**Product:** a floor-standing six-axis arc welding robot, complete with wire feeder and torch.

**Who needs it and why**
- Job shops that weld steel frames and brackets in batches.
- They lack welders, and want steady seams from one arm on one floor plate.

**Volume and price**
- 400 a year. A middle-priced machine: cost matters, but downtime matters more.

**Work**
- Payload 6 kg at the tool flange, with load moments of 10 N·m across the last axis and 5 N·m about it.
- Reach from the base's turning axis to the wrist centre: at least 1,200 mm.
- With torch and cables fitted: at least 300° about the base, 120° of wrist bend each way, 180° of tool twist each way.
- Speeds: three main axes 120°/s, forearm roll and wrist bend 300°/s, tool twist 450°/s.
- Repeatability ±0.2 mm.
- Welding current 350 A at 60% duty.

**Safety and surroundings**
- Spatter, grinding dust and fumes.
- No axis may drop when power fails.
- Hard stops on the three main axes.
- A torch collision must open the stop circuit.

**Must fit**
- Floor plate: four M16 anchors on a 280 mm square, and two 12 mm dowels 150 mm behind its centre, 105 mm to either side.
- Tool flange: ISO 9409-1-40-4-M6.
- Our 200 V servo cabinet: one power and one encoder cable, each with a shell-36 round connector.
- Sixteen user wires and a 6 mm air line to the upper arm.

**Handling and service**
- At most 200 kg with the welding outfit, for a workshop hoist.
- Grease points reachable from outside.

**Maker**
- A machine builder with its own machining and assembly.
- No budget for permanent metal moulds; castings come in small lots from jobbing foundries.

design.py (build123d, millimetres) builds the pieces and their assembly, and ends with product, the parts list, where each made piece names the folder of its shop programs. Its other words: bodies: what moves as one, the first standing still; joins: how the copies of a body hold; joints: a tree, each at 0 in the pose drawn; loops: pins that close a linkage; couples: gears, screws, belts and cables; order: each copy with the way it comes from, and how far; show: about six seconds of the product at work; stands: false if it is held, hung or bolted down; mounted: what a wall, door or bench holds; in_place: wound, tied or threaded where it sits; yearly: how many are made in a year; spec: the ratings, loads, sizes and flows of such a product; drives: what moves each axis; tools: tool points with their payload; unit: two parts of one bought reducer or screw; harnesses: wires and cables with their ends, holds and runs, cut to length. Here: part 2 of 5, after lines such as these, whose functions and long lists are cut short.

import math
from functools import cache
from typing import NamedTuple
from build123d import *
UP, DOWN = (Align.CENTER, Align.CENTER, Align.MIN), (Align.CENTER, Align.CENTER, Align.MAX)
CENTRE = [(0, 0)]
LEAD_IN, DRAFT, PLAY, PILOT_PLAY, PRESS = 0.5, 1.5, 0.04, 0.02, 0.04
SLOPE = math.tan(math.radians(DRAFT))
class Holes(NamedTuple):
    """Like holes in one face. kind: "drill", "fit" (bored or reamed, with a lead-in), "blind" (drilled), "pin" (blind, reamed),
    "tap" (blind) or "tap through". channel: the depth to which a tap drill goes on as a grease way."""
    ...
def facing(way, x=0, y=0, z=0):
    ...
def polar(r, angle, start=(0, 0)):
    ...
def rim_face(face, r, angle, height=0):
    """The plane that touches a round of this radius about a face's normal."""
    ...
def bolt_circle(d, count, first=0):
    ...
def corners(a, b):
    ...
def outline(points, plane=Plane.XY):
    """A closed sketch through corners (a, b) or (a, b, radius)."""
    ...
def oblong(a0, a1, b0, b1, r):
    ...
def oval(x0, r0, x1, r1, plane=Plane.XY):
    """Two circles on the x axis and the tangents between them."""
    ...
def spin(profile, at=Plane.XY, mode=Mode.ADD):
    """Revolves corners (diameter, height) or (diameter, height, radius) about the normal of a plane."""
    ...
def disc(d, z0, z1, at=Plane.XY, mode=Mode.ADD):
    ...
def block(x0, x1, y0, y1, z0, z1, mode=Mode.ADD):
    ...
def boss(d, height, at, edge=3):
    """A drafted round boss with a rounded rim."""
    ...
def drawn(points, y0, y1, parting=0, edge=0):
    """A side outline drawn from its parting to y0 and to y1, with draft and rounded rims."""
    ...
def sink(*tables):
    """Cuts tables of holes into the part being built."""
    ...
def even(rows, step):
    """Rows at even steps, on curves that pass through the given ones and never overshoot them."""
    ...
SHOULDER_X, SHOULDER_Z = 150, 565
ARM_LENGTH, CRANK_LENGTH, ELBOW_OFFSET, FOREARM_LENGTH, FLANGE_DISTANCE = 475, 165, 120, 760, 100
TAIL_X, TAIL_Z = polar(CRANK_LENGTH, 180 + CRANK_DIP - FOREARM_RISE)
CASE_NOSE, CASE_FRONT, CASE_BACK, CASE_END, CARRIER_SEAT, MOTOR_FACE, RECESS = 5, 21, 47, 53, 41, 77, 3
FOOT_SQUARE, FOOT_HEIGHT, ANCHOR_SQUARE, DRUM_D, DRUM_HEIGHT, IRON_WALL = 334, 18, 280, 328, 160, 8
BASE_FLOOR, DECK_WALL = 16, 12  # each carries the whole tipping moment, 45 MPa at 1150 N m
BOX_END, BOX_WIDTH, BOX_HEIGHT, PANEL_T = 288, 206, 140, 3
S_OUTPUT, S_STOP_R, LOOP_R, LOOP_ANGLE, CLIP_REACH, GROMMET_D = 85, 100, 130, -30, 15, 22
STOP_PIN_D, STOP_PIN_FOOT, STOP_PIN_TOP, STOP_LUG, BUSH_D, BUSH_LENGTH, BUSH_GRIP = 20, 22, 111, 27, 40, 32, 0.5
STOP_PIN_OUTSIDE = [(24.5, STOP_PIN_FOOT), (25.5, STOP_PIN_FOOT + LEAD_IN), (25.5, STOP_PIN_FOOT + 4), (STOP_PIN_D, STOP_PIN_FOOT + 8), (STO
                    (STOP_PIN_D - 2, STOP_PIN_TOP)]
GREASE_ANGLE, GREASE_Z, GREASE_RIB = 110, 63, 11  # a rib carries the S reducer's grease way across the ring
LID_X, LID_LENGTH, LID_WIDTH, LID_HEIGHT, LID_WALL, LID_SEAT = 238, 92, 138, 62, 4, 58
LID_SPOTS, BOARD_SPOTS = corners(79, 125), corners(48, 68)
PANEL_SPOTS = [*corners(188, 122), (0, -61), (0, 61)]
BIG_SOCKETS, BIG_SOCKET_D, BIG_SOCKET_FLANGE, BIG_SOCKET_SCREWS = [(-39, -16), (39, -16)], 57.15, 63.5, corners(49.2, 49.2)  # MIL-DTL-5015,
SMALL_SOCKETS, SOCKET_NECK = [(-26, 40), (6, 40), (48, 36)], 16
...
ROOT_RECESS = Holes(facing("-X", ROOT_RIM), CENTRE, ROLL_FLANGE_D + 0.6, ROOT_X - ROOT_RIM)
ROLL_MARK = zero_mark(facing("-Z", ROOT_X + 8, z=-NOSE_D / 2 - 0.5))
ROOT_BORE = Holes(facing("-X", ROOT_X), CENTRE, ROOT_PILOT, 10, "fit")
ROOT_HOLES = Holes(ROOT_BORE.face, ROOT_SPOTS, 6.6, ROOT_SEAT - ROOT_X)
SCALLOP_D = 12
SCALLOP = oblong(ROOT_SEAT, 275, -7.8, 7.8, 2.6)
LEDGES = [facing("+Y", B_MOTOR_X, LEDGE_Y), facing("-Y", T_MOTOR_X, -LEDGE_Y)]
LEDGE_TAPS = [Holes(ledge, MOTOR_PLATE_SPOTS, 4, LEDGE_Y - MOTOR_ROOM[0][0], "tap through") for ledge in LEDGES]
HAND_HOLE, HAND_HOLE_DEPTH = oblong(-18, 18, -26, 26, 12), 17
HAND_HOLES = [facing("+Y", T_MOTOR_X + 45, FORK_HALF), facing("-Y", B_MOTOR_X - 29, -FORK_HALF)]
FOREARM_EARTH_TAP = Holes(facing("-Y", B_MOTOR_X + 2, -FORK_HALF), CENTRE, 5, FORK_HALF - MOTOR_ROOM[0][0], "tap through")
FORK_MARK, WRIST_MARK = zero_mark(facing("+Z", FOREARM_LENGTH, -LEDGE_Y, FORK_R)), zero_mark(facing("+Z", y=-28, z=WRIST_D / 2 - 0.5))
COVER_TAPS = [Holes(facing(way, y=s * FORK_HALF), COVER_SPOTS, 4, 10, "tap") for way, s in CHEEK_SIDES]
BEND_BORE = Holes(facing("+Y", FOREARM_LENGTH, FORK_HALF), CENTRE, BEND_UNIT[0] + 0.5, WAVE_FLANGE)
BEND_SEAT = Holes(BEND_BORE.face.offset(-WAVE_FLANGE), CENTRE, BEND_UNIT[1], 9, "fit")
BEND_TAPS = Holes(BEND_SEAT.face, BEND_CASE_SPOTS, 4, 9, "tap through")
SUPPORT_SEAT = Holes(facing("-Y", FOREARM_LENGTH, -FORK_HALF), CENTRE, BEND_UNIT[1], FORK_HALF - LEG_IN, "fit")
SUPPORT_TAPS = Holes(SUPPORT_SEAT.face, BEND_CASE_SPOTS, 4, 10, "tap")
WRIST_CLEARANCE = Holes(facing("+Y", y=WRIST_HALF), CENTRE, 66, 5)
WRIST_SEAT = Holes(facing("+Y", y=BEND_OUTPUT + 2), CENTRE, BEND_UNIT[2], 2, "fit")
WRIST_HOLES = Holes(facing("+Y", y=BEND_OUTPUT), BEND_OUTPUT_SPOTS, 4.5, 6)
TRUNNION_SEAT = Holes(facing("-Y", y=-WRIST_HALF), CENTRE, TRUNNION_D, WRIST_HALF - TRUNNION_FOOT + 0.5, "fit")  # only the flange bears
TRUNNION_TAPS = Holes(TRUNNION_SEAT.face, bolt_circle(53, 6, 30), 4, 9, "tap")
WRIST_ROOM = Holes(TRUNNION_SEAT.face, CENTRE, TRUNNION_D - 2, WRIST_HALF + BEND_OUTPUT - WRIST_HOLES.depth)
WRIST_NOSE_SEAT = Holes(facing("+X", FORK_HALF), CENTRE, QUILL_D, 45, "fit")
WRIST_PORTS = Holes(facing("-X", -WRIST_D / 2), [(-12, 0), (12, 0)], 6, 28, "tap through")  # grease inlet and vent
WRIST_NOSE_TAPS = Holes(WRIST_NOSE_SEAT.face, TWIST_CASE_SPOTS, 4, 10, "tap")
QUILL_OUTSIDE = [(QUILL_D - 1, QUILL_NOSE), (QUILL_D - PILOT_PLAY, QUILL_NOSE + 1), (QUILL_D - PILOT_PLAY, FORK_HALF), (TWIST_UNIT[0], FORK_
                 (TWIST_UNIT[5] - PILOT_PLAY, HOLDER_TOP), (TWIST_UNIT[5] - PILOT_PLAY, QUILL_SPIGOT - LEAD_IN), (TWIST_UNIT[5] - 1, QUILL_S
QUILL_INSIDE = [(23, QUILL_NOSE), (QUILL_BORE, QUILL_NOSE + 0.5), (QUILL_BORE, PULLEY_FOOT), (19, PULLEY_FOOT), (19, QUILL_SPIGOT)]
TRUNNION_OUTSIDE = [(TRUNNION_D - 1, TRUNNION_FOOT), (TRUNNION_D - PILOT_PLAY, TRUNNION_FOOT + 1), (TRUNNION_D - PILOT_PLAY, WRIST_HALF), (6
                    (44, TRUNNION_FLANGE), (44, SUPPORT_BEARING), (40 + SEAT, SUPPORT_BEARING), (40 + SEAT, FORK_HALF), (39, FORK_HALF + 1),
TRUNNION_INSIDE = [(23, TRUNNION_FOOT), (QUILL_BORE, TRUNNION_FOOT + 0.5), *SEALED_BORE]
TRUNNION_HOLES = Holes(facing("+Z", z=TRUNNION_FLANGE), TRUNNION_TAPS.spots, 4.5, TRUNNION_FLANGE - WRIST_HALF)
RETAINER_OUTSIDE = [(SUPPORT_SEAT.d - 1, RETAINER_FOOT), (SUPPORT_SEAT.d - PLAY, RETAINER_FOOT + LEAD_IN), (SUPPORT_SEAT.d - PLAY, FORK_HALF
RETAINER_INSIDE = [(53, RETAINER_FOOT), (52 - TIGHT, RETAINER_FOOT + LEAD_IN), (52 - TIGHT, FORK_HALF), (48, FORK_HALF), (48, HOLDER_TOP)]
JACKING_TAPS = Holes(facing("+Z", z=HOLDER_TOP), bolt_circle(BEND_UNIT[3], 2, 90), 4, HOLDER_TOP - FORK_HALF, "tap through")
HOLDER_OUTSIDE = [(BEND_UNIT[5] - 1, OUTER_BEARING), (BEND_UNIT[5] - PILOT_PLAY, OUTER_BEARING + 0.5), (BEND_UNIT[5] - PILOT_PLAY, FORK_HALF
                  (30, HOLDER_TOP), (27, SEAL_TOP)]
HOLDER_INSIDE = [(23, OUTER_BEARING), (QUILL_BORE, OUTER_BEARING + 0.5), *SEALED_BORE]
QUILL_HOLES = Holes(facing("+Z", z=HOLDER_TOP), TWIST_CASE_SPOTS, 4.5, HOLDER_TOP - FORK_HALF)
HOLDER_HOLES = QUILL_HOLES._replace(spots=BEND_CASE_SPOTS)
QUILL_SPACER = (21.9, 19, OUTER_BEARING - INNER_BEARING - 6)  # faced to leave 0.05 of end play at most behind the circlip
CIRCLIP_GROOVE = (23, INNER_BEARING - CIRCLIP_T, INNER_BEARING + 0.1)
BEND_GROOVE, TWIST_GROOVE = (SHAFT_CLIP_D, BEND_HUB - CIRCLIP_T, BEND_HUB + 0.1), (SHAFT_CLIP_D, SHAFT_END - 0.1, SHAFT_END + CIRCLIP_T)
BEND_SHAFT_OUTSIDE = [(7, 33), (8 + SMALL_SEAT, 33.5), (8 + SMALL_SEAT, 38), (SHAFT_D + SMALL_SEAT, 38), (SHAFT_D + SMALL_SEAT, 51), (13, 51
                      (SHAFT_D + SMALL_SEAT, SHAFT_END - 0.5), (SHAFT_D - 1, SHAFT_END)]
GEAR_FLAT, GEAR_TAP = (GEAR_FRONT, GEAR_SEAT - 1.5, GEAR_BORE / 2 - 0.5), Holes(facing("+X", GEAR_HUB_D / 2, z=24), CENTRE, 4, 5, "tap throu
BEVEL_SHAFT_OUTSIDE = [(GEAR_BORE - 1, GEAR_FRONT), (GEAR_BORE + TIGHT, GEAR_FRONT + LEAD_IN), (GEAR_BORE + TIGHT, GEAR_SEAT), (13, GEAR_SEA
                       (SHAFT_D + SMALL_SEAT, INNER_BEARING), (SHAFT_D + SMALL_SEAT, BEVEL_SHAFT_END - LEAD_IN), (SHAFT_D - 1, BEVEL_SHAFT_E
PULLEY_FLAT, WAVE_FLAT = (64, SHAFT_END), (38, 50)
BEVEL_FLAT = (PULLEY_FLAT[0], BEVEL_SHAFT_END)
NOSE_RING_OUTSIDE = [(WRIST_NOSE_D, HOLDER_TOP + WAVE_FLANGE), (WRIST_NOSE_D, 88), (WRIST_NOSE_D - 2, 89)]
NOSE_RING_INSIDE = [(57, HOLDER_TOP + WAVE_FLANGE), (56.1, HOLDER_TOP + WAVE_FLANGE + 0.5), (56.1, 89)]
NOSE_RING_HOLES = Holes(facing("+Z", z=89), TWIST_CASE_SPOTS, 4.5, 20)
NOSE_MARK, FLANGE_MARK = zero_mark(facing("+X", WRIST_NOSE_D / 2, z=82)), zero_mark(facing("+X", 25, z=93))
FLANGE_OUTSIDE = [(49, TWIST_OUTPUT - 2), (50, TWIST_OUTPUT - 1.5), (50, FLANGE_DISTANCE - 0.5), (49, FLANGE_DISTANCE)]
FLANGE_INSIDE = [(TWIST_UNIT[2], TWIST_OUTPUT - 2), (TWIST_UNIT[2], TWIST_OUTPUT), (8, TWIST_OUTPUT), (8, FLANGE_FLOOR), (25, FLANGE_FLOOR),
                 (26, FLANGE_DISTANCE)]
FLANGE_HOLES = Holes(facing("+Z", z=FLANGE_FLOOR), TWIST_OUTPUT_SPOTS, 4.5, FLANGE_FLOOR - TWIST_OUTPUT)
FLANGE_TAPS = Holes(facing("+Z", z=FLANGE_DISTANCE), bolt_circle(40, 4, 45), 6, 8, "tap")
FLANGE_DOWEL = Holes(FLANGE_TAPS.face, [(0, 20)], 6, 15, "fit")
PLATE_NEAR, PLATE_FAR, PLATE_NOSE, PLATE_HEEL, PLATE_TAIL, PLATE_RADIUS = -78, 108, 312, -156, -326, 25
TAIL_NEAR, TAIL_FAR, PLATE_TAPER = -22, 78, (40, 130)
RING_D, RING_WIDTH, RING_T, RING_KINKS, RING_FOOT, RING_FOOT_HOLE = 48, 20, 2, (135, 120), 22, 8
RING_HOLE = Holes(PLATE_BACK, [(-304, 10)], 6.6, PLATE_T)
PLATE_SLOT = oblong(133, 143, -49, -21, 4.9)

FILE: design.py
STAND_X, STAND_Y, STAND_HEIGHT, STAND_FOOT, STAND_T = (165, 277), (-54, 84), 46, 22, 3
STAND_HOLES = Holes(PLATE_FRONT, [(x, y) for x in (STAND_X[0] + 14, STAND_X[1] - 14) for y in (STAND_Y[0] - 13, STAND_Y[1] + 13)], 6.6, PLATE_T)
# The stand's top runs on as a shelf under the gas valve, and backward as a tab under the power terminal.
SHELF_NEAR, SHELF_FAR, SHELF_END, TAB_END, TAB_FAR = STAND_Y[0] + 3 * STAND_T, STAND_Y[1] - 3 * STAND_T, 304, 90, -15
SHELF = [(STAND_X[1], SHELF_NEAR), (SHELF_END, SHELF_NEAR, 3), (SHELF_END, SHELF_FAR, 3), (STAND_X[1], SHELF_FAR)]
TERMINAL_TAB = [(STAND_X[0], TAB_FAR), (TAB_END, TAB_FAR, 8), (TAB_END, SHELF_NEAR, 8), (STAND_X[0], SHELF_NEAR)]
# The rib stands on edge under the plate, and runs from its nose over the bend and past the four screws into the tail.
RIB_X, RIB_Y, RIB_DEPTH, RIB_T = (-290, 305), 64, 24, 5
HOOK_HOLES = Holes(facing("-Y", y=RIB_Y, z=-PLATE_T - 15), [(150, 0), (285, 0)], 4.5, RIB_T)
PANCAKE_X, PANCAKE_Z, WIRE_Y, WIRE_Z, OUTLET_X = 194, 160, 106, 136, 336
VALVE_X, GAS_Y, GAS_Z, TERMINAL_X, TERMINAL_Y, TERMINAL_Z = 277, -24, 68, 120, -30, 67
FEEDER_SPOTS, VALVE_SPOTS = [(180, 35), (180, 70), (250, 35), (250, 70)], [(VALVE_X - 10, GAS_Y), (VALVE_X + 10, GAS_Y)]
TERMINAL_SPOT, TERMINAL_PEG, PEG_D = (TERMINAL_X + 7, TERMINAL_Y), (104, TERMINAL_Y), 15
UNIT_HOLES = Holes(facing("+Z", z=STAND_HEIGHT), [*FEEDER_SPOTS, *VALVE_SPOTS, TERMINAL_SPOT], 5.5, STAND_T)
PEG_HOLE = UNIT_HOLES._replace(spots=[TERMINAL_PEG], d=PEG_D + 0.5)
PLUG_LENGTH, GUARD_D, GUARD_WIRE, GUARD_PITCH, GUARD_SEAT = 138, 30, 2.5, 7, 14
PLUG_SPRING_LEGS, TORCH_SPRING_LEGS = [(GUARD_SEAT, 0), (48, 24), (88, 11)], [(GUARD_SEAT, 0), (136, 7)]
SENSOR_FROM, SENSOR_BOX_END, SENSOR_END, SENSOR_D = 112, 167, 214, 76
SENSOR_SPOTS, SENSOR_PILOT = bolt_circle(60, 4), 20
ISOLATOR_OUTSIDE = [(73, FLANGE_DISTANCE - 2), (74, FLANGE_DISTANCE - 1.5), (74, SENSOR_FROM)]
ISOLATOR_INSIDE = [(51, FLANGE_DISTANCE - 2), (50.1, FLANGE_DISTANCE - 1.5), (50.1, FLANGE_DISTANCE), (SENSOR_PILOT, FLANGE_DISTANCE), (SENSOR_PILOT, SENSOR_FROM)]
ISOLATOR_HOLES = Holes(facing("+Z", z=SENSOR_FROM), FLANGE_TAPS.spots, 6.6, 12)
ISOLATOR_SINKS = ISOLATOR_HOLES._replace(d=12.5, depth=8)  # the heads stay 3 clear of the sensor
ISOLATOR_DOWEL = Holes(ISOLATOR_HOLES.face, FLANGE_DOWEL.spots, 6.1, 12)
ISOLATOR_TAPS = Holes(ISOLATOR_HOLES.face, SENSOR_SPOTS, 5, 14, "tap through")
SENSOR_DOWEL = Holes(ISOLATOR_HOLES.face, [(0, -18)], 4, 5.5, "pin")
# The torch mount: a cross bar on the sensor, a clamp that slides and swings on it, a post in that clamp, and a second clamp on the post,
# which carries the torch's saddle. They are set so that the wire's tip lies on the twist axis.
BAR_D, BAR_HEAD_D, BAR_FLATS, POST_Z, POST_END, SLIT = 22, 32, 26, 88, 410, 2
BAR_X = SENSOR_END + BAR_FLATS / 2
BAR_HEAD, CROSS_X, CROSS_Z, CLAMP_HALF = (-24, 28), (BAR_X - 15, BAR_X + 45), (POST_Z - 14, POST_Z + 14), 14
CROSS_BAR_OUTSIDE = [(BAR_HEAD_D - 3, BAR_HEAD[0]), (BAR_HEAD_D, BAR_HEAD[0] + 1.5), (BAR_HEAD_D, BAR_HEAD[1] - 4), (BAR_D - PLAY, BAR_HEAD[1]),
                     (BAR_D - PLAY, CROSS_Z[1] - 1), (BAR_D - 2, CROSS_Z[1])]
CROSS_BAR_HOLES = Holes(facing("+X", BAR_FLATS / 2), [(0, -14), (0, 14)], 6.6, BAR_FLATS)
CROSS_BAR_SINKS = CROSS_BAR_HOLES._replace(d=11, depth=6.5)
CROSS_BAR_DOWEL = SENSOR_DOWEL._replace(face=facing("-X", -BAR_FLATS / 2), spots=CENTRE)
CROSS_CLAMP_OUTLINE = oblong(*CROSS_X, *CROSS_Z, 4)
BAR_SEAT = Holes(facing("-Z", BAR_X, z=CROSS_Z[0]), CENTRE, BAR_D, CROSS_Z[1] - CROSS_Z[0], "fit")
POST_SEAT = Holes(facing("+X", CROSS_X[1], z=POST_Z), CENTRE, BAR_D, 24, "fit")
CROSS_PINCH = Holes(facing("+Y", BAR_X + 16, CLAMP_HALF, POST_Z), [(0, -7), (0, 7)], 5.5, CLAMP_HALF)
POST_LENGTH = POST_END - CROSS_X[1] + POST_SEAT.depth
TORCH_POST_OUTSIDE = [(BAR_D - 2, 0), (BAR_D - PLAY, 1), (BAR_D - PLAY, POST_LENGTH - 1), (BAR_D - 2, POST_LENGTH)]
CLAMP_LENGTH, POST_CLAMP_END, POST_CLAMP_EAR = 35, 390, 23
POST_CLAMP_OUTLINE = oblong(-CLAMP_HALF, CLAMP_HALF, -POST_CLAMP_EAR, 43, 3)
POST_CLAMP_BORE = Holes(facing("+X", POST_CLAMP_END, z=POST_Z), CENTRE, BAR_D, CLAMP_LENGTH, "fit")
POST_PINCH = Holes(facing("+Y", POST_CLAMP_END - CLAMP_LENGTH / 2, CLAMP_HALF, POST_Z - 16), [(-9, 0), (9, 0)], 5.5, CLAMP_HALF)
# Torch, saddle and cap: x runs along the handle from its rear end.
TORCH_SEAT = Pos(202, 0, 190) * Rot(0, 7, 0)
TORCH_D, SADDLE_END, SADDLE_HALF, CAP_D, CAP_EAR = 40, 191, 36, 52, 13
NECK_LEGS, NOZZLE_LENGTH = [(40, 0), (36, 45)], 158
SADDLE_FACE = facing("+X", SADDLE_END)
SADDLE_OUTLINE = [(-SADDLE_HALF, -SLIT / 2, 1), (SADDLE_HALF, -SLIT / 2, 1), (SADDLE_HALF, -14, 3), (14, -26, 16), (-CLAMP_HALF, -26, 6.5), (-CLAMP_HALF, -54, 1),
                  (-26, -54, 3), (-26, -34, 8), (-SADDLE_HALF, -16, 4)]
SADDLE_TAPS = Holes(facing("+Z", SADDLE_END - CLAMP_LENGTH / 2, z=-SLIT / 2), corners(18, 61), 5, 9, "tap")
CAP_HOLES = Holes(SADDLE_TAPS.face.offset(CAP_EAR + SLIT / 2), SADDLE_TAPS.spots, 5.5, CAP_EAR - SLIT / 2)
SADDLE_HOLES = Holes(facing("-Y", SADDLE_END - 14, -26, -46), [(-7, 0), (7, 0)], 6.6, 26 - CLAMP_HALF)
POST_CLAMP_TAPS = Holes(Plane(TORCH_SEAT * SADDLE_HOLES.face.offset(-SADDLE_HOLES.depth).location), SADDLE_HOLES.spots, 6, 17, "tap")


# ---------------------------------------------------------------- castings

@cache
def base_body():
    with BuildPart() as part:
        half = FOOT_SQUARE / 2
        extrude(outline(oblong(-half, half, -half, half, 30)), FOOT_HEIGHT, taper=2 * DRAFT)
        fillet(part.faces().sort_by(Axis.Z)[-1].edges(), 3)
        spin([(0, 0), (DRUM_D - 2, 0), (DRUM_D - 8, DRUM_HEIGHT, 2), (0, DRUM_HEIGHT)])
        side = BOX_WIDTH / 2
        extrude(outline([(-side - 2, 0), (side + 2, 0), (side - 1, BOX_HEIGHT, 5), (1 - side, BOX_HEIGHT, 5)], facing("+X", 100)), BOX_END - 100)
    return part.part


@cache
def base_room():
    """The ring in which the harness loops round the pedestal, and the connector box."""
    with BuildPart() as part:
        bore, top = DRUM_D - 6 - 2 * IRON_WALL, S_OUTPUT + RECESS
        spin([(0, top), (132, top), (136, BASE_FLOOR, 6), (bore + 4, BASE_FLOOR, 6), (bore - 2, DRUM_HEIGHT + 10), (0, DRUM_HEIGHT + 10)])
        extrude(outline(oblong(-94, 94, BASE_FLOOR + 1, BOX_HEIGHT - IRON_WALL, 6), facing("+X", 110)), BOX_END - 14 - 110)
        extrude(outline(oblong(-86, 86, BASE_FLOOR + 3, BOX_HEIGHT - 15, 8), facing("+X", BOX_END - 15)), 30)
        extrude(outline(oblong(-S_STOP_R - STOP_LUG, -45, -STOP_LUG, STOP_LUG, STOP_LUG - 1)), top, mode=Mode.SUBTRACT)
        extrude(outline(oblong(45, DRUM_D / 2, -GREASE_RIB, GREASE_RIB, 1), Plane.XY.rotated((0, 0, GREASE_ANGLE))), GREASE_Z + GREASE_RIB, mode=Mode.SUBTRACT)
        disc(18, -45, 0, Plane(BASE_CLIP_TAP.seats()[0]), Mode.SUBTRACT)
    return part.part


def pedestal_room():
    with BuildPart() as part:
        spin([(0, -10), (118, -10), (114, 52, 8), (0, 52)])
    return part.part


def make_base():
    with BuildPart() as part:
        add(base_body())
        add([base_room(), pedestal_room()], mode=Mode.SUBTRACT)
        sink(ANCHOR_HOLES, ANCHOR_FACES, PEDESTAL_SEAT, PEDESTAL_TAPS, BUSH_SEAT, STOP_PIN_WELL, BASE_CLIP_TAP)
        sink(BASE_GREASE_WAY, BASE_GREASE_PORT, LOCATING_HOLES, BASE_MARK)
        sink(PANEL_TAPS, LID_TAPS, BOARD_TAPS, BATTERY_WAY, EARTH_TAP)
    return part.part


def lid_body():
    with BuildPart() as part:
        extrude(outline(oblong(-LID_LENGTH / 2, LID_LENGTH / 2, -LID_WIDTH / 2, LID_WIDTH / 2, 5)), LID_HEIGHT, taper=1)
        fillet(part.faces().sort_by(Axis.Z)[-1].edges(), 1.5)
    return part.part


def lid_room():
    with BuildPart() as part:
        plan = [(*p, 3) for p in corners(LID_LENGTH - 2 * LID_WALL, LID_WIDTH - 2 * LID_WALL)]
        extrude(outline(plan, Plane.XY.offset(-5)), LID_HEIGHT - LID_WALL + 5, taper=1)
        with Locations(*[(x, y, -5) for x, y in LID_SPOTS]):
            Cone(6, 7.5, LID_HEIGHT + 5, align=UP, mode=Mode.SUBTRACT)
    return part.part


LID_HOLES = Holes(facing("+Z", z=LID_HEIGHT), LID_SPOTS, 5, LID_HEIGHT)
LID_SINKS = LID_HOLES._replace(d=8, depth=LID_HEIGHT - LID_SEAT)


def make_battery_lid():
    with BuildPart() as part:
        add(lid_body())
        add(lid_room(), mode=Mode.SUBTRACT)
        sink(LID_HOLES, LID_SINKS)
    return part.part


def cheek(rows, inner, wall=0):
    """The far cheek's leaning leg, or the flare at its foot; with a wall, the pocket in its inner side."""
    sections = []
    for z, rear, front, out in even(rows, 15):
        if not wall or DECK <= z <= SHOULDER_Z - HEAD_D / 2:
            lean = (out - inner) * SLOPE
            points = [(rear + 2 * wall, inner, 3), (front - wall, inner, 3), (front - wall - lean, out - wall, 16 - wall), (rear + 2 * wall + lean, out - wall, 16 - wall)]
            sections.append(outline(points, Plane.XY.offset(z)).wire())
    return Solid.make_loft(sections)


@cache
def turret_body():
    with BuildPart() as side:
        add([cheek(CHEEK_ROWS, CHEEK_IN), cheek(FLARE_ROWS, 125)])
        boss(HEAD_D + 3, CHEEK_OUT - CHEEK_IN + 0.5, facing("+Y", SHOULDER_X, CHEEK_IN - 0.5, SHOULDER_Z), 1)
        extrude(outline(oblong(EYE_X - 18, EYE_X + 34, -EYE_Z - 3, -590, 3), facing("+Y", y=CHEEK_IN + 6)), 44, taper=DRAFT)
        loft([outline(oblong(*row[1:], 9), facing("-Y", y=row[0])) for row in even(LUG_ROWS, 10)])
    with BuildPart() as part:
        spin([(0, SKIRT_BOTTOM), (SKIRT_D, SKIRT_BOTTOM, 2), (SKIRT_D, DECK - 6, 10), (WELL_D, DECK), (0, DECK)])
        disc(HUB_D, HUB_SEAT.face.origin.Z, SKIRT_BOTTOM + 1)
        extrude(outline(HUB_LUG, HUB_SEAT.face), -20)
        add([side.part, side.part.mirror(Plane.XZ)])
        extrude(outline(BRIDGE_OUTLINE, Plane.XZ), CHEEK_IN + 4, both=True)
        extrude(outline(oblong(-40, 40, -24, 24, 4), STOP_FACE), -40, taper=-6)
        block(100, BRIDGE_OUTLINE[3][0], -74, 74, DECK + 2, 370, Mode.SUBTRACT)
        extrude(outline(REAR_LEDGE, REAR_STOP_FACE), -REAR_LEDGE_DEPTH)
        disc(40, -10, 0, DECK_GLAND_TAP.face)
        disc(16, -10, 0, DECK_EARTH_TAP.face)
        extrude(outline(oblong(SHOULDER_X - 12, SHOULDER_X + 24, -EYE_Z - 1, -640, 2), facing("+Y", y=CHEEK_IN + 6)), 30, taper=DRAFT)
        for seat in FORK_TAPS.seats(-10):
            boss(31, 10, Plane(seat), 2)
    return part.part


@cache
def turret_rooms():
    """The ring under the deck, the motor well, the window in the skirt, the cheeks' pockets and the hub's grease way."""
    bore, well, floor = SKIRT_D - 2 * TURRET_WALL, WELL_D + 2 * TURRET_WALL, S_OUTPUT + MOTOR_FACE
    with BuildPart() as ring:
        hub = HUB_D - 2
        spin([(hub, 120), (bore, 120), (bore, DECK - 6 - DECK_WALL, 6), (well, DECK - DECK_WALL, 6), (well, floor + 10), (hub, floor)])
        extrude(outline(oblong(-26, 26, 212, 232, 3), facing("+X", 165)), 30)
        disc(18, -25, 0, DECK_CLIP_TAP.face, Mode.SUBTRACT)
        extrude(outline(HUB_LUG, HUB_SEAT.face.offset(3)), -3 - HUB_LUG_HEIGHT, mode=Mode.SUBTRACT)
    with BuildPart() as pit:
        disc(WELL_D, floor, DECK + 10)
    with BuildPart() as pocket:
        add(cheek(CHEEK_ROWS, CHEEK_IN - 14, TURRET_WALL))
        extrude(outline(CHEEK_RIB, facing("-Y", y=160)), 160 - CHEEK_IN - 6, mode=Mode.SUBTRACT)
        extrude(outline(BRIDGE_OUTLINE, Plane.XZ), 160, both=True, mode=Mode.SUBTRACT)
        extrude(outline(REAR_LEDGE, REAR_STOP_FACE), -REAR_LEDGE_DEPTH, mode=Mode.SUBTRACT)
    with BuildPart() as grease_way:
        extrude(outline(oblong(-79, 79, -6, 6, 5), WELL_PORTS.face.offset(-WELL_PORTS.depth).rotated((0, 0, WELL_PORT_ANGLE))), -8)
    return [ring.part, pit.part, pocket.part, pocket.part.mirror(Plane.XZ), grease_way.part]


def make_turret():
    with BuildPart() as part:
        add(turret_body())
        for room in turret_rooms():
            add(room, mode=Mode.SUBTRACT)
        extrude(outline(corners(100, 300), EYE_TAPS.face), 5, mode=Mode.SUBTRACT)
        sink(HUB_SEAT, HUB_TAPS, DOG_TAPS, HUB_DOWEL, DECK_CLIP_TAP, WELL_SEAT, WELL_TAPS, WELL_PORTS)
        sink(DECK_GLAND_TAP, DECK_WAY, DECK_EARTH_TAP, EYE_TAPS, STOP_TAPS, REAR_PAD_TAP, FORK_TAPS, VENT_FACES, VENT_TAPS, SKIRT_INLET, *TURRET_MARKS)
        sink(*HEAD_BORES, *[s._replace(depth=s.depth + 1) for s in HEAD_SEATS + HEAD_TAPS], *CHEEK_WAYS)
    return part.part


def arm_beam(wall=0):
    """The lower arm's tapering box; with a wall, the room inside it."""
    sections = []
    for x, y0, y1, z0, z1 in even(ARM_ROWS, 20):
        if not wall or SHOULDER_WALL + 12 < x < ELBOW_WALL - 8:
            y0, y1, z0, z1, r = y0 + wall, y1 - wall, z0 + wall, z1 - wall, ARM_CORNER - wall / 2
            near, far = (ARM_PARTING - y0) * SLOPE, (y1 - ARM_PARTING) * SLOPE
            points = [(y0, z0 + near, r), (ARM_PARTING, z0), (y1, z0 + far, r), (y1, z1 - far, r), (ARM_PARTING, z1), (y0, z1 - near, r)]
            sections.append(outline(points, facing("+X", x)).wire())
    return Solid.make_loft(sections)


@cache
def arm_body():
    with BuildPart() as part:
        add(arm_beam())
        top = SHOULDER_OUTPUT + RECESS
        spin([(0, ARM_PARTING), (DRIVEN_RING_D + 2, ARM_PARTING), (DRIVEN_RING_D - 1, 72, 4), (158, 72), (157, top), (0, top)], facing("+Y"))
        boss(IDLE_RING_D + 2, ARM_PARTING - IDLE_RING_OUT, facing("-Y", y=ARM_PARTING))
        extrude(outline(oblong(-64, -30, 20, ARM_BOLT_TAP.face.origin.Z + 1, 3), facing("-Y", y=5)), 32, taper=DRAFT)
        boss(ELBOW_BOSS_D + 4, FORK_OUT - ARM_PARTING, facing("+Y", ARM_LENGTH, ARM_PARTING), 2)
        boss(ELBOW_BOSS_D + 4, FORK_OUT + ARM_PARTING, facing("-Y", ARM_LENGTH, ARM_PARTING), 2)
        x, _, z = PAD_TAP.face.origin
        add(drawn(oblong(x - 24, x + 24, z - 8, z + 2, 3), -24, ARM_PARTING + 4, ARM_PARTING))
        extrude(outline(CRANK_NOTCH, facing("-Y", y=ARM_PARTING - 2)), 60, taper=-DRAFT, mode=Mode.SUBTRACT)
    return part.part


@cache
def arm_room():
    """Both fork gaps and the cable way between them."""
    with BuildPart() as part:
        add(arm_beam(ARM_WALL))
        block(CRANK_NOTCH[0][0] - ARM_WALL, CRANK_NOTCH[3][0] + ARM_WALL, -50, ARM_PARTING + 5, CRANK_NOTCH[1][1] - ARM_WALL, 60, Mode.SUBTRACT)
        block(-110, SHOULDER_WALL, IDLE_RING_IN, DRIVEN_RING_IN, -105, 105)
        spin([(0, -1), (104, -1), (96, 6, 4), (0, 6)], facing("+Y", y=IDLE_RING_IN), Mode.SUBTRACT)
        extrude(outline(oblong(ELBOW_WALL, ARM_LENGTH + 75, -FORK_GAP, FORK_GAP, 8)), 70, both=True)
        for window, taps in zip(GLAND_WINDOWS, GLAND_PLATE_TAPS):
            extrude(outline(window, taps.face.offset(1)), -32)
    return part.part

def make_lower_arm():
    with BuildPart() as part:
        add(arm_body())
        add(arm_room(), mode=Mode.SUBTRACT)
        extrude(outline(corners(60, 80), PAD_TAP.face), 5, mode=Mode.SUBTRACT)
        disc(16, 0, 20, ARM_BOLT_TAP.face, Mode.SUBTRACT)
        sink(ARM_SEAT, ARM_TAPS, IDLE_SEAT, IDLE_RELIEF, *FORK_BORES, *FORK_CAP_TAPS, *GLAND_PLATE_TAPS, ARM_EARTH_TAP, PAD_TAP, ARM_BOLT_TAP)
        sink(ARM_GREASE_WAY, ARM_GREASE_PORT, ARM_MARK)
    return part.part


def crank_body():
    with BuildPart() as part:
        add(drawn([(20, -36, 6), (CRANK_LENGTH, -28, 6), (CRANK_LENGTH, 28, 6), (20, 52, 6)], PIVOT_OUT + 2, CRANK_IN - 1, CRANK_PARTING, 3))
        boss(CRANK_DISC_D, CRANK_PARTING + SHOULDER_OUTPUT + RECESS, facing("-Y", y=CRANK_PARTING))
        boss(CRANK_DISC_D, CRANK_IN - CRANK_PARTING, facing("+Y", y=CRANK_PARTING))
        boss(PIVOT_BOSS_D, CRANK_PARTING - PIVOT_OUT, facing("-Y", CRANK_LENGTH, CRANK_PARTING), 5)
        boss(PIVOT_BOSS_D, PIVOT_IN - CRANK_PARTING, facing("+Y", CRANK_LENGTH, CRANK_PARTING))
    return part.part


def make_crank():
    with BuildPart() as part:
        add(crank_body())
        spin([(0, CRANK_IN), (JOURNAL_SHOULDER_D, CRANK_IN), (JOURNAL_SHOULDER_D, JOURNAL_SHOULDER), (JOURNAL_D, JOURNAL_SHOULDER), (JOURNAL_D, JOURNAL_END - LEAD_IN),
              (JOURNAL_D - 2 * LEAD_IN, JOURNAL_END), (0, JOURNAL_END)], facing("+Y"))
        sink(CRANK_SEAT, CRANK_TAPS, CRANK_BORE, CRANK_INNER_BORE, CRANK_LIP, CRANK_GREASE_WAY, CRANK_GREASE_PORT, CRANK_MARK)
    return part.part


def rod_body(stock=0):
    with BuildPart() as part:
        add(drawn([p if len(p) == 3 else (*p, 6) for p in ROD_OUTLINE], 2 - ROD_HALF, ROD_HALF - 2, edge=3))
        for x, _ in ROD_EYES.spots:
            rim = ROD_EYE_D - 2 * (ROD_HALF + stock) * SLOPE
            spin([(0, -ROD_HALF - stock), (rim, -ROD_HALF - stock), (ROD_EYE_D, 0), (rim, ROD_HALF + stock), (0, ROD_HALF + stock)], facing("+Y", x))
    return part.part


def make_link_rod():
    with BuildPart() as part:
        add(rod_body())
        sink(ROD_EYES)
    return part.part


@cache
def housing_body():
    with BuildPart() as part:
        add(drawn(HOUSING_OUTLINE, -HOUSING_HALF, HOUSING_HALF, edge=5))
        extrude(outline(ROOF_STEP, Plane(PLATE_BACK.location * facing("-Y", y=ROOF_STEP_DEPTH - HOUSING_HALF).location)), 4, taper=-30, mode=Mode.SUBTRACT)
        disc(NOSE_D, HOUSING_FRONT - 8, NOSE_END, facing("+X", z=ELBOW_OFFSET))
        with BuildPart() as tail:
            extrude(outline([(*p, 6) for p in TAIL_OUTLINE], facing("-Y", y=PIVOT_IN - 1)), PIVOT_IN - 1 + HOUSING_HALF, taper=DRAFT)
            fillet(tail.faces().sort_by(Axis.Y)[0].edges(), 4)
        boss(PIVOT_BOSS_D, PIVOT_IN - PIVOT_OUT, facing("-Y", TAIL_X, PIVOT_IN, TAIL_Z), 1)
        extrude(outline(NEAR_LUG, facing("-Y", y=-LUG_IN)), LUG_OUT - LUG_IN - 1, taper=DRAFT)
        extrude(outline([(p[0], -p[1], *p[2:]) for p in FAR_LUG], facing("+Y", y=LUG_IN)), LUG_OUT - LUG_IN - 1, taper=DRAFT)
        for bore in LUG_BORES:
            disc(LUG_PAD_D, -2, 0, bore.face)
            disc(LUG_BOSS_D, -bore.depth, -2, bore.face)
        extrude(outline(oblong(-56, 56, -25, 25, 10), SOCKET_FACE), LUG_OUT - HOUSING_HALF - 3, taper=-DRAFT)
        box = [(40, -50), (ROLL_BOX_END, -37, 14), (ROLL_BOX_END, 37, 14), (40, 50)]
        extrude(outline(box, facing("+X", ROLL_MOTOR_X, z=ELBOW_OFFSET)), HOUSING_FRONT - ROLL_MOTOR_X)
    return part.part


@cache
def housing_room():
    """The room for belt and harness, with its windows."""
    with BuildPart() as part:
        extrude(outline(HOUSING_ROOM, Plane.XZ), HOUSING_HALF - 7, both=True)
        extrude(outline(TAIL_ROOM, facing("-Y", y=-27)), 24)
        extrude(outline(oblong(-60, ROLL_MOTOR_X - 2, 1 - LUG_IN, LUG_IN - 1, 6), Plane.XY.offset(50)), 30)
        extrude(outline(oblong(88, 120, -42, 42, 6), BACK_FACE.offset(8)), -28)
        extrude(outline(oblong(-38, 38, -19, 17, 10), SOCKET_FACE.offset(6)), -18)
        extrude(outline(oblong(-36, 6, -12, 12, 6), facing("+Y", y=50, z=ELBOW_OFFSET)), 18)
        block(ROLL_MOTOR_X, ROLL_MOTOR_X + ROLL_WALL, -HOUSING_HALF, HOUSING_HALF, 50, 190, Mode.SUBTRACT)  # keeps fingers and harness from the belt
        disc(30, ROLL_MOTOR_X - 1, ROLL_MOTOR_X + ROLL_WALL + 1, facing("+X", z=ELBOW_OFFSET))
        floor = ROLL_MOTOR_WAY.face
        extrude(outline(oblong(-60, 30, -31, 31, 5), floor), 23)
        extrude(outline(oblong(-30, 30, -31, 31, 5), floor), 45)
        disc(16, -60, 0, POST_TAP.face, Mode.SUBTRACT)
        disc(14, -HOUSING_EARTH_TAP.depth, 0, HOUSING_EARTH_TAP.face, Mode.SUBTRACT)
    return part.part


def make_elbow_housing():
    with BuildPart() as part:
        add(housing_body())
        add(housing_room(), mode=Mode.SUBTRACT)
        for face in (ROOF_TAPS.face, BACK_FACE):
            extrude(outline(corners(400, 140), face), 20, mode=Mode.SUBTRACT)
        sink(NOSE_BORE, NOSE_SEAT, NOSE_TAPS, ROLL_COVER_TAPS, ROLL_MOTOR_WAY, ROLL_MOTOR_HOLES, *LUG_BORES)
        sink(TAIL_FACE, TAIL_BORE, TAIL_INNER_BORE, TAIL_LIP, TAIL_TAPS, TAIL_GREASE_PORT, TAIL_GREASE_WAY)
        sink(BACK_TAPS, SOCKET_PLATE_TAPS, ROOF_TAPS, POST_TAP, HOUSING_EARTH_TAP, HOUSING_MARK)
    return part.part


def tube(rows):
    """A smooth solid through rows of round to nearly square sections."""
    sections = []
    for x, half_width, half_height, fullness in even(rows, 12):
        points = []
        for c, s in bolt_circle(2, 24):
            r = (abs(c) ** fullness + abs(s) ** fullness) ** (-1 / fullness)
            points.append(Vector(x, half_width * r * c, half_height * r * s))
        sections.append(Wire([Edge.make_spline(points, periodic=True, parameters=list(range(25)))]))
    return Solid.make_loft(sections)


def fork_plan(inset=0, plane=Plane.XY):
    return oval(FORK_START, FORK_START_R - inset, FOREARM_LENGTH, FORK_R - inset, plane)


@cache
def forearm_body():
    with BuildPart() as part:
        add(tube(FOREARM_ROWS))
        extrude(fork_plan(plane=Plane.XZ), FORK_HALF, both=True)
    return part.part


@cache
def forearm_room():
    """The cable way, the motors' room and its windows; and the gap of the fork."""
    with BuildPart() as part:
        rows = [(x, min(w - FOREARM_WALL, 38), min(h - FOREARM_WALL, 38), n) for x, w, h, n in FOREARM_ROWS[1:-2]]
        add(tube([(ROOT_X - 20, 38, 38, 2), *rows, (466, 38, 38, 2.7)]))
        disc(ROOT_RECESS.d - 10, 4 - ROOT_RECESS.depth, 20, ROOT_RECESS.face)
        extrude(outline(MOTOR_ROOM, facing("+X", 462)), CROTCH_X - FOREARM_WALL - 462)
        for ledge in LEDGES:
            extrude(outline(oblong(-WINDOW / 2, WINDOW / 2, -32, 32, 5), ledge.offset(-20)), 45)
        extrude(outline(oblong(CROTCH_X, FOREARM_LENGTH + 80, -LEG_IN, LEG_IN, 8)), 65, both=True)
        lug = facing("-Y", TIE_LUG_X)  # the harness is tied to its eye
        extrude(outline(oblong(-12, 12, -50, -3.5, 3), lug), 3, both=True, mode=Mode.SUBTRACT)
        extrude(outline(oblong(-6, 6, -21, -9, 3), lug), 4, both=True)
    return part.part


def make_forearm():
    with BuildPart() as part:
        add(forearm_body())
        add(forearm_room(), mode=Mode.SUBTRACT)
        pocket = extrude(outline(SCALLOP, facing("+Y", y=math.hypot(*ROOT_SPOTS[0]) - SCALLOP_D / 2)), 20, mode=Mode.PRIVATE)
        add([Rot(360 * k / len(ROOT_SPOTS), 0, 0) * pocket for k in range(len(ROOT_SPOTS))], mode=Mode.SUBTRACT)
        with BuildSketch(*LEDGES):
            RectangleRounded(*LEDGE_SIZE)
        extrude(amount=FORK_HALF - LEDGE_Y, mode=Mode.SUBTRACT)
        for face in HAND_HOLES:
            extrude(outline(HAND_HOLE, face), -HAND_HOLE_DEPTH, mode=Mode.SUBTRACT)
        sink(ROOT_RECESS, ROOT_BORE, ROOT_HOLES, ROLL_MARK)
        sink(*LEDGE_TAPS, *COVER_TAPS, BEND_BORE, BEND_SEAT, BEND_TAPS, SUPPORT_SEAT, SUPPORT_TAPS, FOREARM_EARTH_TAP, FORK_MARK)
    return part.part


def cover_body(wall=0):
    """The belt cover's crown; with a wall, the room under it."""
    with BuildPart() as part:
        extrude(fork_plan(wall, Plane.XY.offset(-wall)), COVER_HEIGHT, taper=6)
        fillet(part.faces().sort_by(Axis.Z)[-1].edges(), 13 - wall)
        if wall:
            with Locations(*COVER_SPOTS):
                Cylinder(COVER_NOTCH / 2 + COVER_WALL, 3 * COVER_HEIGHT, mode=Mode.SUBTRACT)  # a full wall behind each screw's notch
    return part.part


COVER_HOLES = Holes(facing("+Z", z=COVER_SEAT), COVER_SPOTS, 4.5, COVER_SEAT)
COVER_NOTCH, COVER_NOTCH_WAYS = 8, (180, -90, 0, 90)
COVER_RELIEF = Holes(facing("-Z", FOREARM_LENGTH), CENTRE, 81, 10)  # milled clear of the bearing holder and its screws


def make_belt_cover():
    with BuildPart() as part:
        add(cover_body())
        add(cover_body(COVER_WALL), mode=Mode.SUBTRACT)
        with BuildSketch(COVER_HOLES.face):
            for spot, angle in zip(COVER_SPOTS, COVER_NOTCH_WAYS):
                SlotCenterPoint(polar(5, angle, spot), spot, COVER_NOTCH)
        extrude(amount=COVER_HEIGHT, mode=Mode.SUBTRACT)
        sink(COVER_HOLES, COVER_RELIEF)
    return part.part


def wrist_casting():
    with BuildPart() as part:
        rim = WRIST_D - 2 * WRIST_HALF * SLOPE
        spin([(0, -WRIST_HALF), (rim, -WRIST_HALF, 3), (WRIST_D, 0), (rim, WRIST_HALF, 3), (0, WRIST_HALF)], facing("+Y").rotated((0, 180, 0)))
        disc(WRIST_NOSE_D, 0, FORK_HALF, facing("+X"))
    return part.part


def make_wrist_body():
    with BuildPart() as part:
        add(wrist_casting())
        sink(WRIST_CLEARANCE, WRIST_SEAT, WRIST_HOLES, TRUNNION_SEAT, TRUNNION_TAPS, WRIST_ROOM, WRIST_NOSE_SEAT, WRIST_NOSE_TAPS, WRIST_PORTS, WRIST_MARK)
    return part.part


# ---------------------------------------------------------------- turned pieces

def turn(outside, inside=()):
    """Revolves the section between an outer and an inner row of corners."""
    low, high = outside[0][1], outside[-1][1]
    inside = list(inside) or [(0, low)]
    spin([*outside, *([(0, high)] if inside[-1][0] == 0 else []), *inside[::-1]])


def turned(outside, inside, *holes):
    with BuildPart() as part:
        turn(outside, inside)
        if holes:
            sink(*holes)
    return part.part


def ring(d, bore, height):
    return turned([(d, 0), (d, height)], [(bore, 0), (bore, height)])


def flat(z0, z1, height=SHAFT_FLAT):
    block(height, SHAFT_D, -SHAFT_D, SHAFT_D, z0, z1, Mode.SUBTRACT)


def shaft_groove(d, z0, z1):
    spin([(d, z0), (2 * d, z0), (2 * d, z1), (d, z1)], mode=Mode.SUBTRACT)


def make_motor_adapter():
    return turned(ADAPTER_OUTSIDE, ADAPTER_INSIDE, ADAPTER_HOLES, ADAPTER_SINKS, ADAPTER_POCKETS, ADAPTER_TAPS, ADAPTER_PORT, ADAPTER_INLET)


def make_elbow_pin():
    return turned(ELBOW_PIN_OUTSIDE, (), ELBOW_PIN_TAP)


def make_rod_pin():
    with BuildPart() as part:
        turn(ROD_PIN_OUTSIDE)
        d, z0, z1 = ROD_PIN_RELIEF
        spin([(d, z0), (ROD_PIN_D, z0), (ROD_PIN_D, z1), (d, z1)], mode=Mode.SUBTRACT)
    return part.part


def make_elbow_cap():
    return turned(ELBOW_CAP_OUTSIDE, ELBOW_CAP_INSIDE, ELBOW_CAP_HOLES, ELBOW_CAP_SINKS, ELBOW_CAP_PORT)


def make_tail_cap():
    return turned(TAIL_CAP_OUTSIDE, PIVOT_CAP_INSIDE, TAIL_CAP_HOLES, PIVOT_CAP_PORT)


def make_crank_cap():
    return turned(CRANK_CAP_OUTSIDE, PIVOT_CAP_INSIDE, PIVOT_CAP_PORT)


def make_seal_collar():
    return turned(COLLAR_OUTSIDE, COLLAR_INSIDE)


def make_pivot_spacer():
    return ring(*PIVOT_SPACER)


def make_stop_pin():
    return turned(STOP_PIN_OUTSIDE, ())


def make_roll_flange():
    return turned(ROLL_FLANGE_OUTSIDE, ROLL_FLANGE_INSIDE, ROLL_FLANGE_HOLES, ROLL_FLANGE_TAPS)


def make_cable_tube():
    return turned(CABLE_TUBE_OUTSIDE, CABLE_TUBE_INSIDE)


def bearing_sleeve(outside, inside, holes):
    with BuildPart() as part:
        turn(outside, inside)
        disc(*CIRCLIP_GROOVE, mode=Mode.SUBTRACT)
        sink(holes)
    return part.part


def make_quill():
    return bearing_sleeve(QUILL_OUTSIDE, QUILL_INSIDE, QUILL_HOLES)


def make_trunnion():
    return bearing_sleeve(TRUNNION_OUTSIDE, TRUNNION_INSIDE, TRUNNION_HOLES)


def make_bearing_retainer():
    return turned(RETAINER_OUTSIDE, RETAINER_INSIDE, HOLDER_HOLES, JACKING_TAPS)


def make_quill_spacer():
    return ring(*QUILL_SPACER)


def make_bearing_holder():
    return turned(HOLDER_OUTSIDE, HOLDER_INSIDE, HOLDER_HOLES)


def make_bend_shaft():
    with BuildPart() as part:
        turn(BEND_SHAFT_OUTSIDE)
        shaft_groove(*BEND_GROOVE)
        flat(*WAVE_FLAT)
        flat(*PULLEY_FLAT)
    return part.part


def make_bevel_shaft():
    with BuildPart() as part:
        turn(BEVEL_SHAFT_OUTSIDE)
        shaft_groove(*TWIST_GROOVE)
        flat(*GEAR_FLAT)
        flat(*BEVEL_FLAT)
    return part.part


def pulley_d(teeth):
    return round(teeth * BELT_PITCH / math.pi - 2 * BELT_LINE, 2)


PULLEY_FLANGE = 3.7
PULLEY_OUTSIDE = [(35, PULLEY_FLANGE), (35, PULLEY_TEETH_FROM), (pulley_d(PULLEY_TEETH), PULLEY_TEETH_FROM), (pulley_d(PULLEY_TEETH), PULLEY_LENGTH)]
# Each belt's second pulley has its flange on the other side, so that the belt runs between two flanges
PULLEY_TEETH_TO, PULLEY_HUB_D, HUB_SCREW_Z = 12.3, 22, 2.8
MOTOR_PULLEY_OUTSIDE = [(PULLEY_HUB_D, 0), (PULLEY_HUB_D, PULLEY_TEETH_FROM), (pulley_d(PULLEY_TEETH), PULLEY_TEETH_FROM), (pulley_d(PULLEY_TEETH), PULLEY_TEETH_TO),
                        (35, PULLEY_TEETH_TO), (35, PULLEY_LENGTH)]
PULLEY_INSIDE, MOTOR_PULLEY_INSIDE = ([(SHAFT_D + 0.8, z), (SHAFT_D + PLAY, z + 0.4), (SHAFT_D + PLAY, PULLEY_LENGTH)] for z in (PULLEY_FLANGE, 0))
ROLL_HUB_D, ROLL_INPUT_END = 44, ROLL_MOTOR_X + SMALL_SHAFT - PULLEY_LENGTH

ROLL_PULLEY_OUTSIDE = [(ROLL_HUB_D, 0), (ROLL_HUB_D, PULLEY_TEETH_FROM), (pulley_d(ROLL_PULLEY_TEETH), PULLEY_TEETH_FROM), (pulley_d(ROLL_PULLEY_TEETH), PULLEY_TEETH_TO),
                       (54, PULLEY_TEETH_TO), (54, PULLEY_LENGTH)]
ROLL_PULLEY_INSIDE = [(ROLL_INPUT_D + PILOT_PLAY, 0), (ROLL_INPUT_D + PILOT_PLAY, PULLEY_LENGTH - LEAD_IN), (ROLL_INPUT_D + 2 * LEAD_IN, PULLEY_LENGTH)]
PULLEY_TAP = Holes(facing("+X", pulley_d(PULLEY_TEETH) / 2, z=SET_SCREW_Z), CENTRE, 3, 11, "tap through")
MOTOR_PULLEY_TAP = Holes(facing("+X", PULLEY_HUB_D / 2, z=HUB_SCREW_Z), CENTRE, 3, 6.5, "tap through")
# Three screws in the roll pulley's hub reach 3 mm into holes of the hollow shaft, and drive it as cross pins
ROLL_PULLEY_TAPS = [Holes(rim_face(Plane.XY, ROLL_HUB_D / 2, angle, HUB_SCREW_Z), CENTRE, 3, 3.5, "tap through") for angle in (0, 120, 240)]


def pulley(outside, inside, teeth, taps, teeth_to=PULLEY_LENGTH):
    with BuildPart() as part:
        turn(outside, inside)
        with BuildSketch(Plane.XY.offset(PULLEY_TEETH_FROM)):
            with PolarLocations(pulley_d(teeth) / 2, teeth):
                SlotOverall(2 * GROOVE_DEPTH, GROOVE_D)
        extrude(amount=teeth_to - PULLEY_TEETH_FROM, mode=Mode.SUBTRACT)
        sink(*taps)
    return part.part


def make_pulley():
    return pulley(PULLEY_OUTSIDE, PULLEY_INSIDE, PULLEY_TEETH, [PULLEY_TAP])


def make_motor_pulley():
    return pulley(MOTOR_PULLEY_OUTSIDE, MOTOR_PULLEY_INSIDE, PULLEY_TEETH, [MOTOR_PULLEY_TAP], PULLEY_TEETH_TO)


def make_roll_pulley():
    return pulley(ROLL_PULLEY_OUTSIDE, ROLL_PULLEY_INSIDE, ROLL_PULLEY_TEETH, ROLL_PULLEY_TAPS, PULLEY_TEETH_TO)


def make_nose_ring():
    return turned(NOSE_RING_OUTSIDE, NOSE_RING_INSIDE, NOSE_RING_HOLES, NOSE_MARK)


def make_tool_flange():
    return turned(FLANGE_OUTSIDE, FLANGE_INSIDE, FLANGE_HOLES, FLANGE_TAPS, FLANGE_DOWEL, FLANGE_MARK)


def make_torch_isolator():
    return turned(ISOLATOR_OUTSIDE, ISOLATOR_INSIDE, ISOLATOR_HOLES, ISOLATOR_SINKS, ISOLATOR_DOWEL, ISOLATOR_TAPS, SENSOR_DOWEL)


# ---------------------------------------------------------------- sheet and milled pieces

PANEL_OUTLINE = oblong(-BOX_WIDTH / 2, BOX_WIDTH / 2, 2 - BOX_HEIGHT / 2, BOX_HEIGHT / 2 - 1, 4)
PANEL_HOLES = [(5.5, PANEL_SPOTS), (BIG_SOCKET_D + 0.5, BIG_SOCKETS), (SOCKET_NECK + 0.3, SMALL_SOCKETS),
               (4.5, [(x + a, y + b) for x, y in BIG_SOCKETS for a, b in BIG_SOCKET_SCREWS])]
BACK_COVER_OUTLINE = [(0, -58, 4), (131, -58, 4), (131, 58, 4), (74, 58, 4), (74, -16, 8), (0, -16, 4)]
BACK_COVER_HOLES = [(5.5, BACK_COVER_SPOTS)]
SOCKET_PLATE_OUTLINE = oblong(-54, 54, -23, 23, 8)
SOCKET_PLATE_HOLES = [(4.5, SOCKET_PLATE_SPOTS), (SOCKET_NECK + 0.3, [USER_SOCKET_SPOT, AIR_PORT_SPOT])]
ROLL_COVER_OUTLINE = [(-31, -44, 4), (39, -35, 12), (39, 35, 12), (-31, 44, 4)]
ROLL_COVER_HOLES = [(4.5, ROLL_COVER_SPOTS), (36, CENTRE)]
GLAND_PLATE_OUTLINE = oblong(-16, 16, -30, 30, 4)
GLAND_PLATE_HOLES = [(5.5, GLAND_PLATE_SPOTS)]
GLAND_PLATE_TAP = Holes(facing("+Z", z=GLAND_PLATE_T), CENTRE, 20, GLAND_PLATE_T, "tap through")
PLATE_HOLES = Holes(PLATE_BACK, ROOF_TAPS.spots, 6.6, PLATE_T)


def blank(points, holes):
    with BuildSketch() as sketch:
        add(outline(points))
        for d, spots in holes:
            with Locations(*spots):
                Circle(d / 2, mode=Mode.SUBTRACT)
    return sketch.sketch


def plate(sketch, thickness, *holes):
    with BuildPart() as part:
        extrude(sketch, thickness)
        if holes:
            sink(*holes)
    return part.part


def make_connector_panel():
    return plate(blank(PANEL_OUTLINE, PANEL_HOLES), PANEL_T)


def make_back_cover():
    return plate(blank(BACK_COVER_OUTLINE, BACK_COVER_HOLES), COVER_T)


def make_socket_plate():
    return plate(blank(SOCKET_PLATE_OUTLINE, SOCKET_PLATE_HOLES), COVER_T)


def make_roll_cover():
    return plate(blank(ROLL_COVER_OUTLINE, ROLL_COVER_HOLES), COVER_T)


def make_gland_plate():
    return plate(blank(GLAND_PLATE_OUTLINE, GLAND_PLATE_HOLES), GLAND_PLATE_T, GLAND_PLATE_TAP)


def motor_plate_blank():
    """The slots let the motor slide to tension its belt."""
    with BuildSketch() as sketch:
        add(blank([(*p, 8) for p in corners(*MOTOR_PLATE_SIZE)], [(4.5, SMALL_SPOTS), (SMALL_PILOT + 0.3, CENTRE)]))
        with Locations(*MOTOR_PLATE_SPOTS):
            SlotCenterToCenter(4, 4.5, mode=Mode.SUBTRACT)
    return sketch.sketch


def make_motor_plate():
    return plate(motor_plate_blank(), MOTOR_PLATE_T)


PLATE_KINK = PLATE_BACK_SLOPE - PLATE_FRONT_SLOPE


def crease(depth):
    """The corner of the plate's bend at a depth under its top."""
    return depth * math.tan(math.radians(PLATE_KINK) / 2), -depth


def make_feeder_plate():
    section = [(PLATE_BACK, PLATE_TAIL, 0), (PLATE_BACK, 0, 0, PLATE_RADIUS + PLATE_T), (PLATE_FRONT, PLATE_NOSE, 0),
               (PLATE_FRONT, PLATE_NOSE, -PLATE_T), (PLATE_FRONT, *crease(PLATE_T), PLATE_RADIUS), (PLATE_BACK, PLATE_TAIL, -PLATE_T)]
    points = [((p := face.from_local_coords((x, 0, z))).X, p.Z, *r) for face, x, z, *r in section]
    with BuildPart() as part:
        extrude(outline(points, facing("-Y", y=PLATE_FAR)), PLATE_FAR - PLATE_NEAR)
        notch = [(PLATE_TAIL - 5, TAIL_NEAR), (PLATE_HEEL, TAIL_NEAR, 6), (PLATE_HEEL, PLATE_NEAR - 5), (PLATE_TAIL - 5, PLATE_NEAR - 5)]
        extrude(outline(notch, PLATE_BACK), 2 * PLATE_T, both=True, mode=Mode.SUBTRACT)
        strip = [(PLATE_TAIL - 5, TAIL_FAR), (PLATE_TAPER[0], TAIL_FAR), (PLATE_TAPER[1], PLATE_FAR), (PLATE_TAIL - 5, PLATE_FAR + 5)]
        extrude(outline(strip, PLATE_FRONT), 80, both=True, mode=Mode.SUBTRACT)
        extrude(outline(PLATE_SLOT, PLATE_FRONT), -PLATE_T, mode=Mode.SUBTRACT)
        sink(PLATE_HOLES, RING_HOLE, STAND_HOLES)
    return part.part


def rib_outline():
    top, low = crease(PLATE_T), crease(PLATE_T + RIB_DEPTH)
    return [(RIB_X[1], top[1]), (*top, PLATE_RADIUS), polar(RIB_X[0], PLATE_KINK, top), (*polar(RIB_X[0], PLATE_KINK, crease(PLATE_T + 8)), 3),
            (*polar(PLATE_HEEL, PLATE_KINK, low), 30), (*low, 30), (RIB_X[1], low[1], 10)]


def make_plate_rib():
    with BuildPart() as part:
        extrude(outline(rib_outline(), facing("-Y", y=RIB_Y + RIB_T)), RIB_T)
        sink(HOOK_HOLES)
    return part.part


def make_feeder_stand():
    (near, far), t, top = STAND_Y, STAND_T, STAND_HEIGHT
    section = [(near - STAND_FOOT, t), (near, t, t), (near, top, 2 * t), (far, top, 2 * t), (far, t, t), (far + STAND_FOOT, t), (far + STAND_FOOT, 0),
               (far - t, 0, 2 * t), (far - t, top - t, t), (near + t, top - t, t), (near + t, 0, 2 * t), (near - STAND_FOOT, 0)]
    with BuildPart() as part:
        extrude(outline(section, facing("+X", STAND_X[0])), STAND_X[1] - STAND_X[0])
        for points in (SHELF, TERMINAL_TAB):
            extrude(outline(points, UNIT_HOLES.face), -t)
        sink(Holes(facing("+Z", z=t), STAND_HOLES.spots, STAND_HOLES.d, t), UNIT_HOLES, PEG_HOLE)
    return part.part


def make_cable_ring():
    """A saddle strap: one foot is screwed to the plate's tail, and the other stands out behind it."""
    with BuildPart() as part:
        with BuildLine(mode=Mode.PRIVATE) as path:
            foot = Line((-RING_FOOT_HOLE, RING_T / 2), (RING_FOOT - RING_FOOT_HOLE, RING_T / 2))
            rise = JernArc(foot @ 1, foot % 1, 1.5 * RING_T, RING_KINKS[0])
            arch = JernArc(rise @ 1, rise % 1, (RING_D + RING_T) / 2, -sum(RING_KINKS))
            fall = JernArc(arch @ 1, arch % 1, 1.5 * RING_T, RING_KINKS[1])
            tab = Line(fall @ 1, fall @ 1 + (fall % 1) * RING_FOOT)
        with BuildSketch(facing("+X", -RING_FOOT_HOLE, z=RING_T / 2)):
            Rectangle(RING_WIDTH, RING_T)
        sweep(path=Plane.XZ * path.wire())
        for leg, along in ((foot, RING_FOOT_HOLE), (tab, RING_FOOT - RING_FOOT_HOLE)):
            middle, heading = leg @ (along / RING_FOOT), leg % 0
            face = Plane((middle.X, 0, middle.Y), z_dir=(-heading.Y, 0, heading.X)).offset(RING_T / 2)
            sink(Holes(face, CENTRE, RING_HOLE.d, RING_T))
    return part.part


def make_cross_bar():
    with BuildPart() as part:
        turn(CROSS_BAR_OUTSIDE)
        for face in (CROSS_BAR_HOLES.face, CROSS_BAR_DOWEL.face):
            extrude(outline(corners(BAR_HEAD_D, 3 * BAR_HEAD_D), face), 5, mode=Mode.SUBTRACT)
        sink(CROSS_BAR_HOLES, CROSS_BAR_SINKS, CROSS_BAR_DOWEL)
    return part.part


def make_torch_post():
    return turned(TORCH_POST_OUTSIDE, ())


def pinch_taps(holes):
    """The threads beyond a clamp's slit."""
    return Holes(holes.face.offset(-holes.depth), holes.spots, 5, holes.depth, "tap through")


def make_cross_clamp():
    """One slit opens both bores, and the two screws between them close it on bar and post."""
    with BuildPart() as part:
        extrude(outline(CROSS_CLAMP_OUTLINE, Plane.XZ), CLAMP_HALF, both=True)
        block(BAR_X, CROSS_X[1], -SLIT / 2, SLIT / 2, *CROSS_Z, Mode.SUBTRACT)
        sink(BAR_SEAT, POST_SEAT, CROSS_PINCH, pinch_taps(CROSS_PINCH))
    return part.part


def make_post_clamp():
    with BuildPart() as part:
        extrude(outline(POST_CLAMP_OUTLINE, POST_CLAMP_BORE.face), -CLAMP_LENGTH)
        block(POST_CLAMP_END - CLAMP_LENGTH, POST_CLAMP_END, -SLIT / 2, SLIT / 2, POST_Z - POST_CLAMP_EAR, POST_Z, Mode.SUBTRACT)
        sink(POST_CLAMP_BORE, POST_PINCH, pinch_taps(POST_PINCH), POST_CLAMP_TAPS)
    return part.part


def saddle_section():
    with BuildSketch(SADDLE_FACE) as sketch:
        add(outline(SADDLE_OUTLINE))
        Circle(TORCH_D / 2, mode=Mode.SUBTRACT)
    return sketch.sketch


def cap_section():
    with BuildSketch(SADDLE_FACE) as sketch:
        Circle(CAP_D / 2)
        add(outline(oblong(-SADDLE_HALF, SADDLE_HALF, -CAP_EAR, CAP_EAR, 1)))
        split(bisect_by=facing("+Y", y=SLIT / 2))
        fillet(sketch.vertices().filter_by(lambda v: abs(v.Y - CAP_EAR) < 0.01 and abs(v.X) < CAP_D / 2), 6.5)
        Circle(TORCH_D / 2, mode=Mode.SUBTRACT)
    return sketch.sketch


def make_torch_saddle():
    return plate(saddle_section(), -CLAMP_LENGTH, SADDLE_TAPS, SADDLE_HOLES)


def make_saddle_cap():
    return plate(cap_section(), -CLAMP_LENGTH, CAP_HOLES)
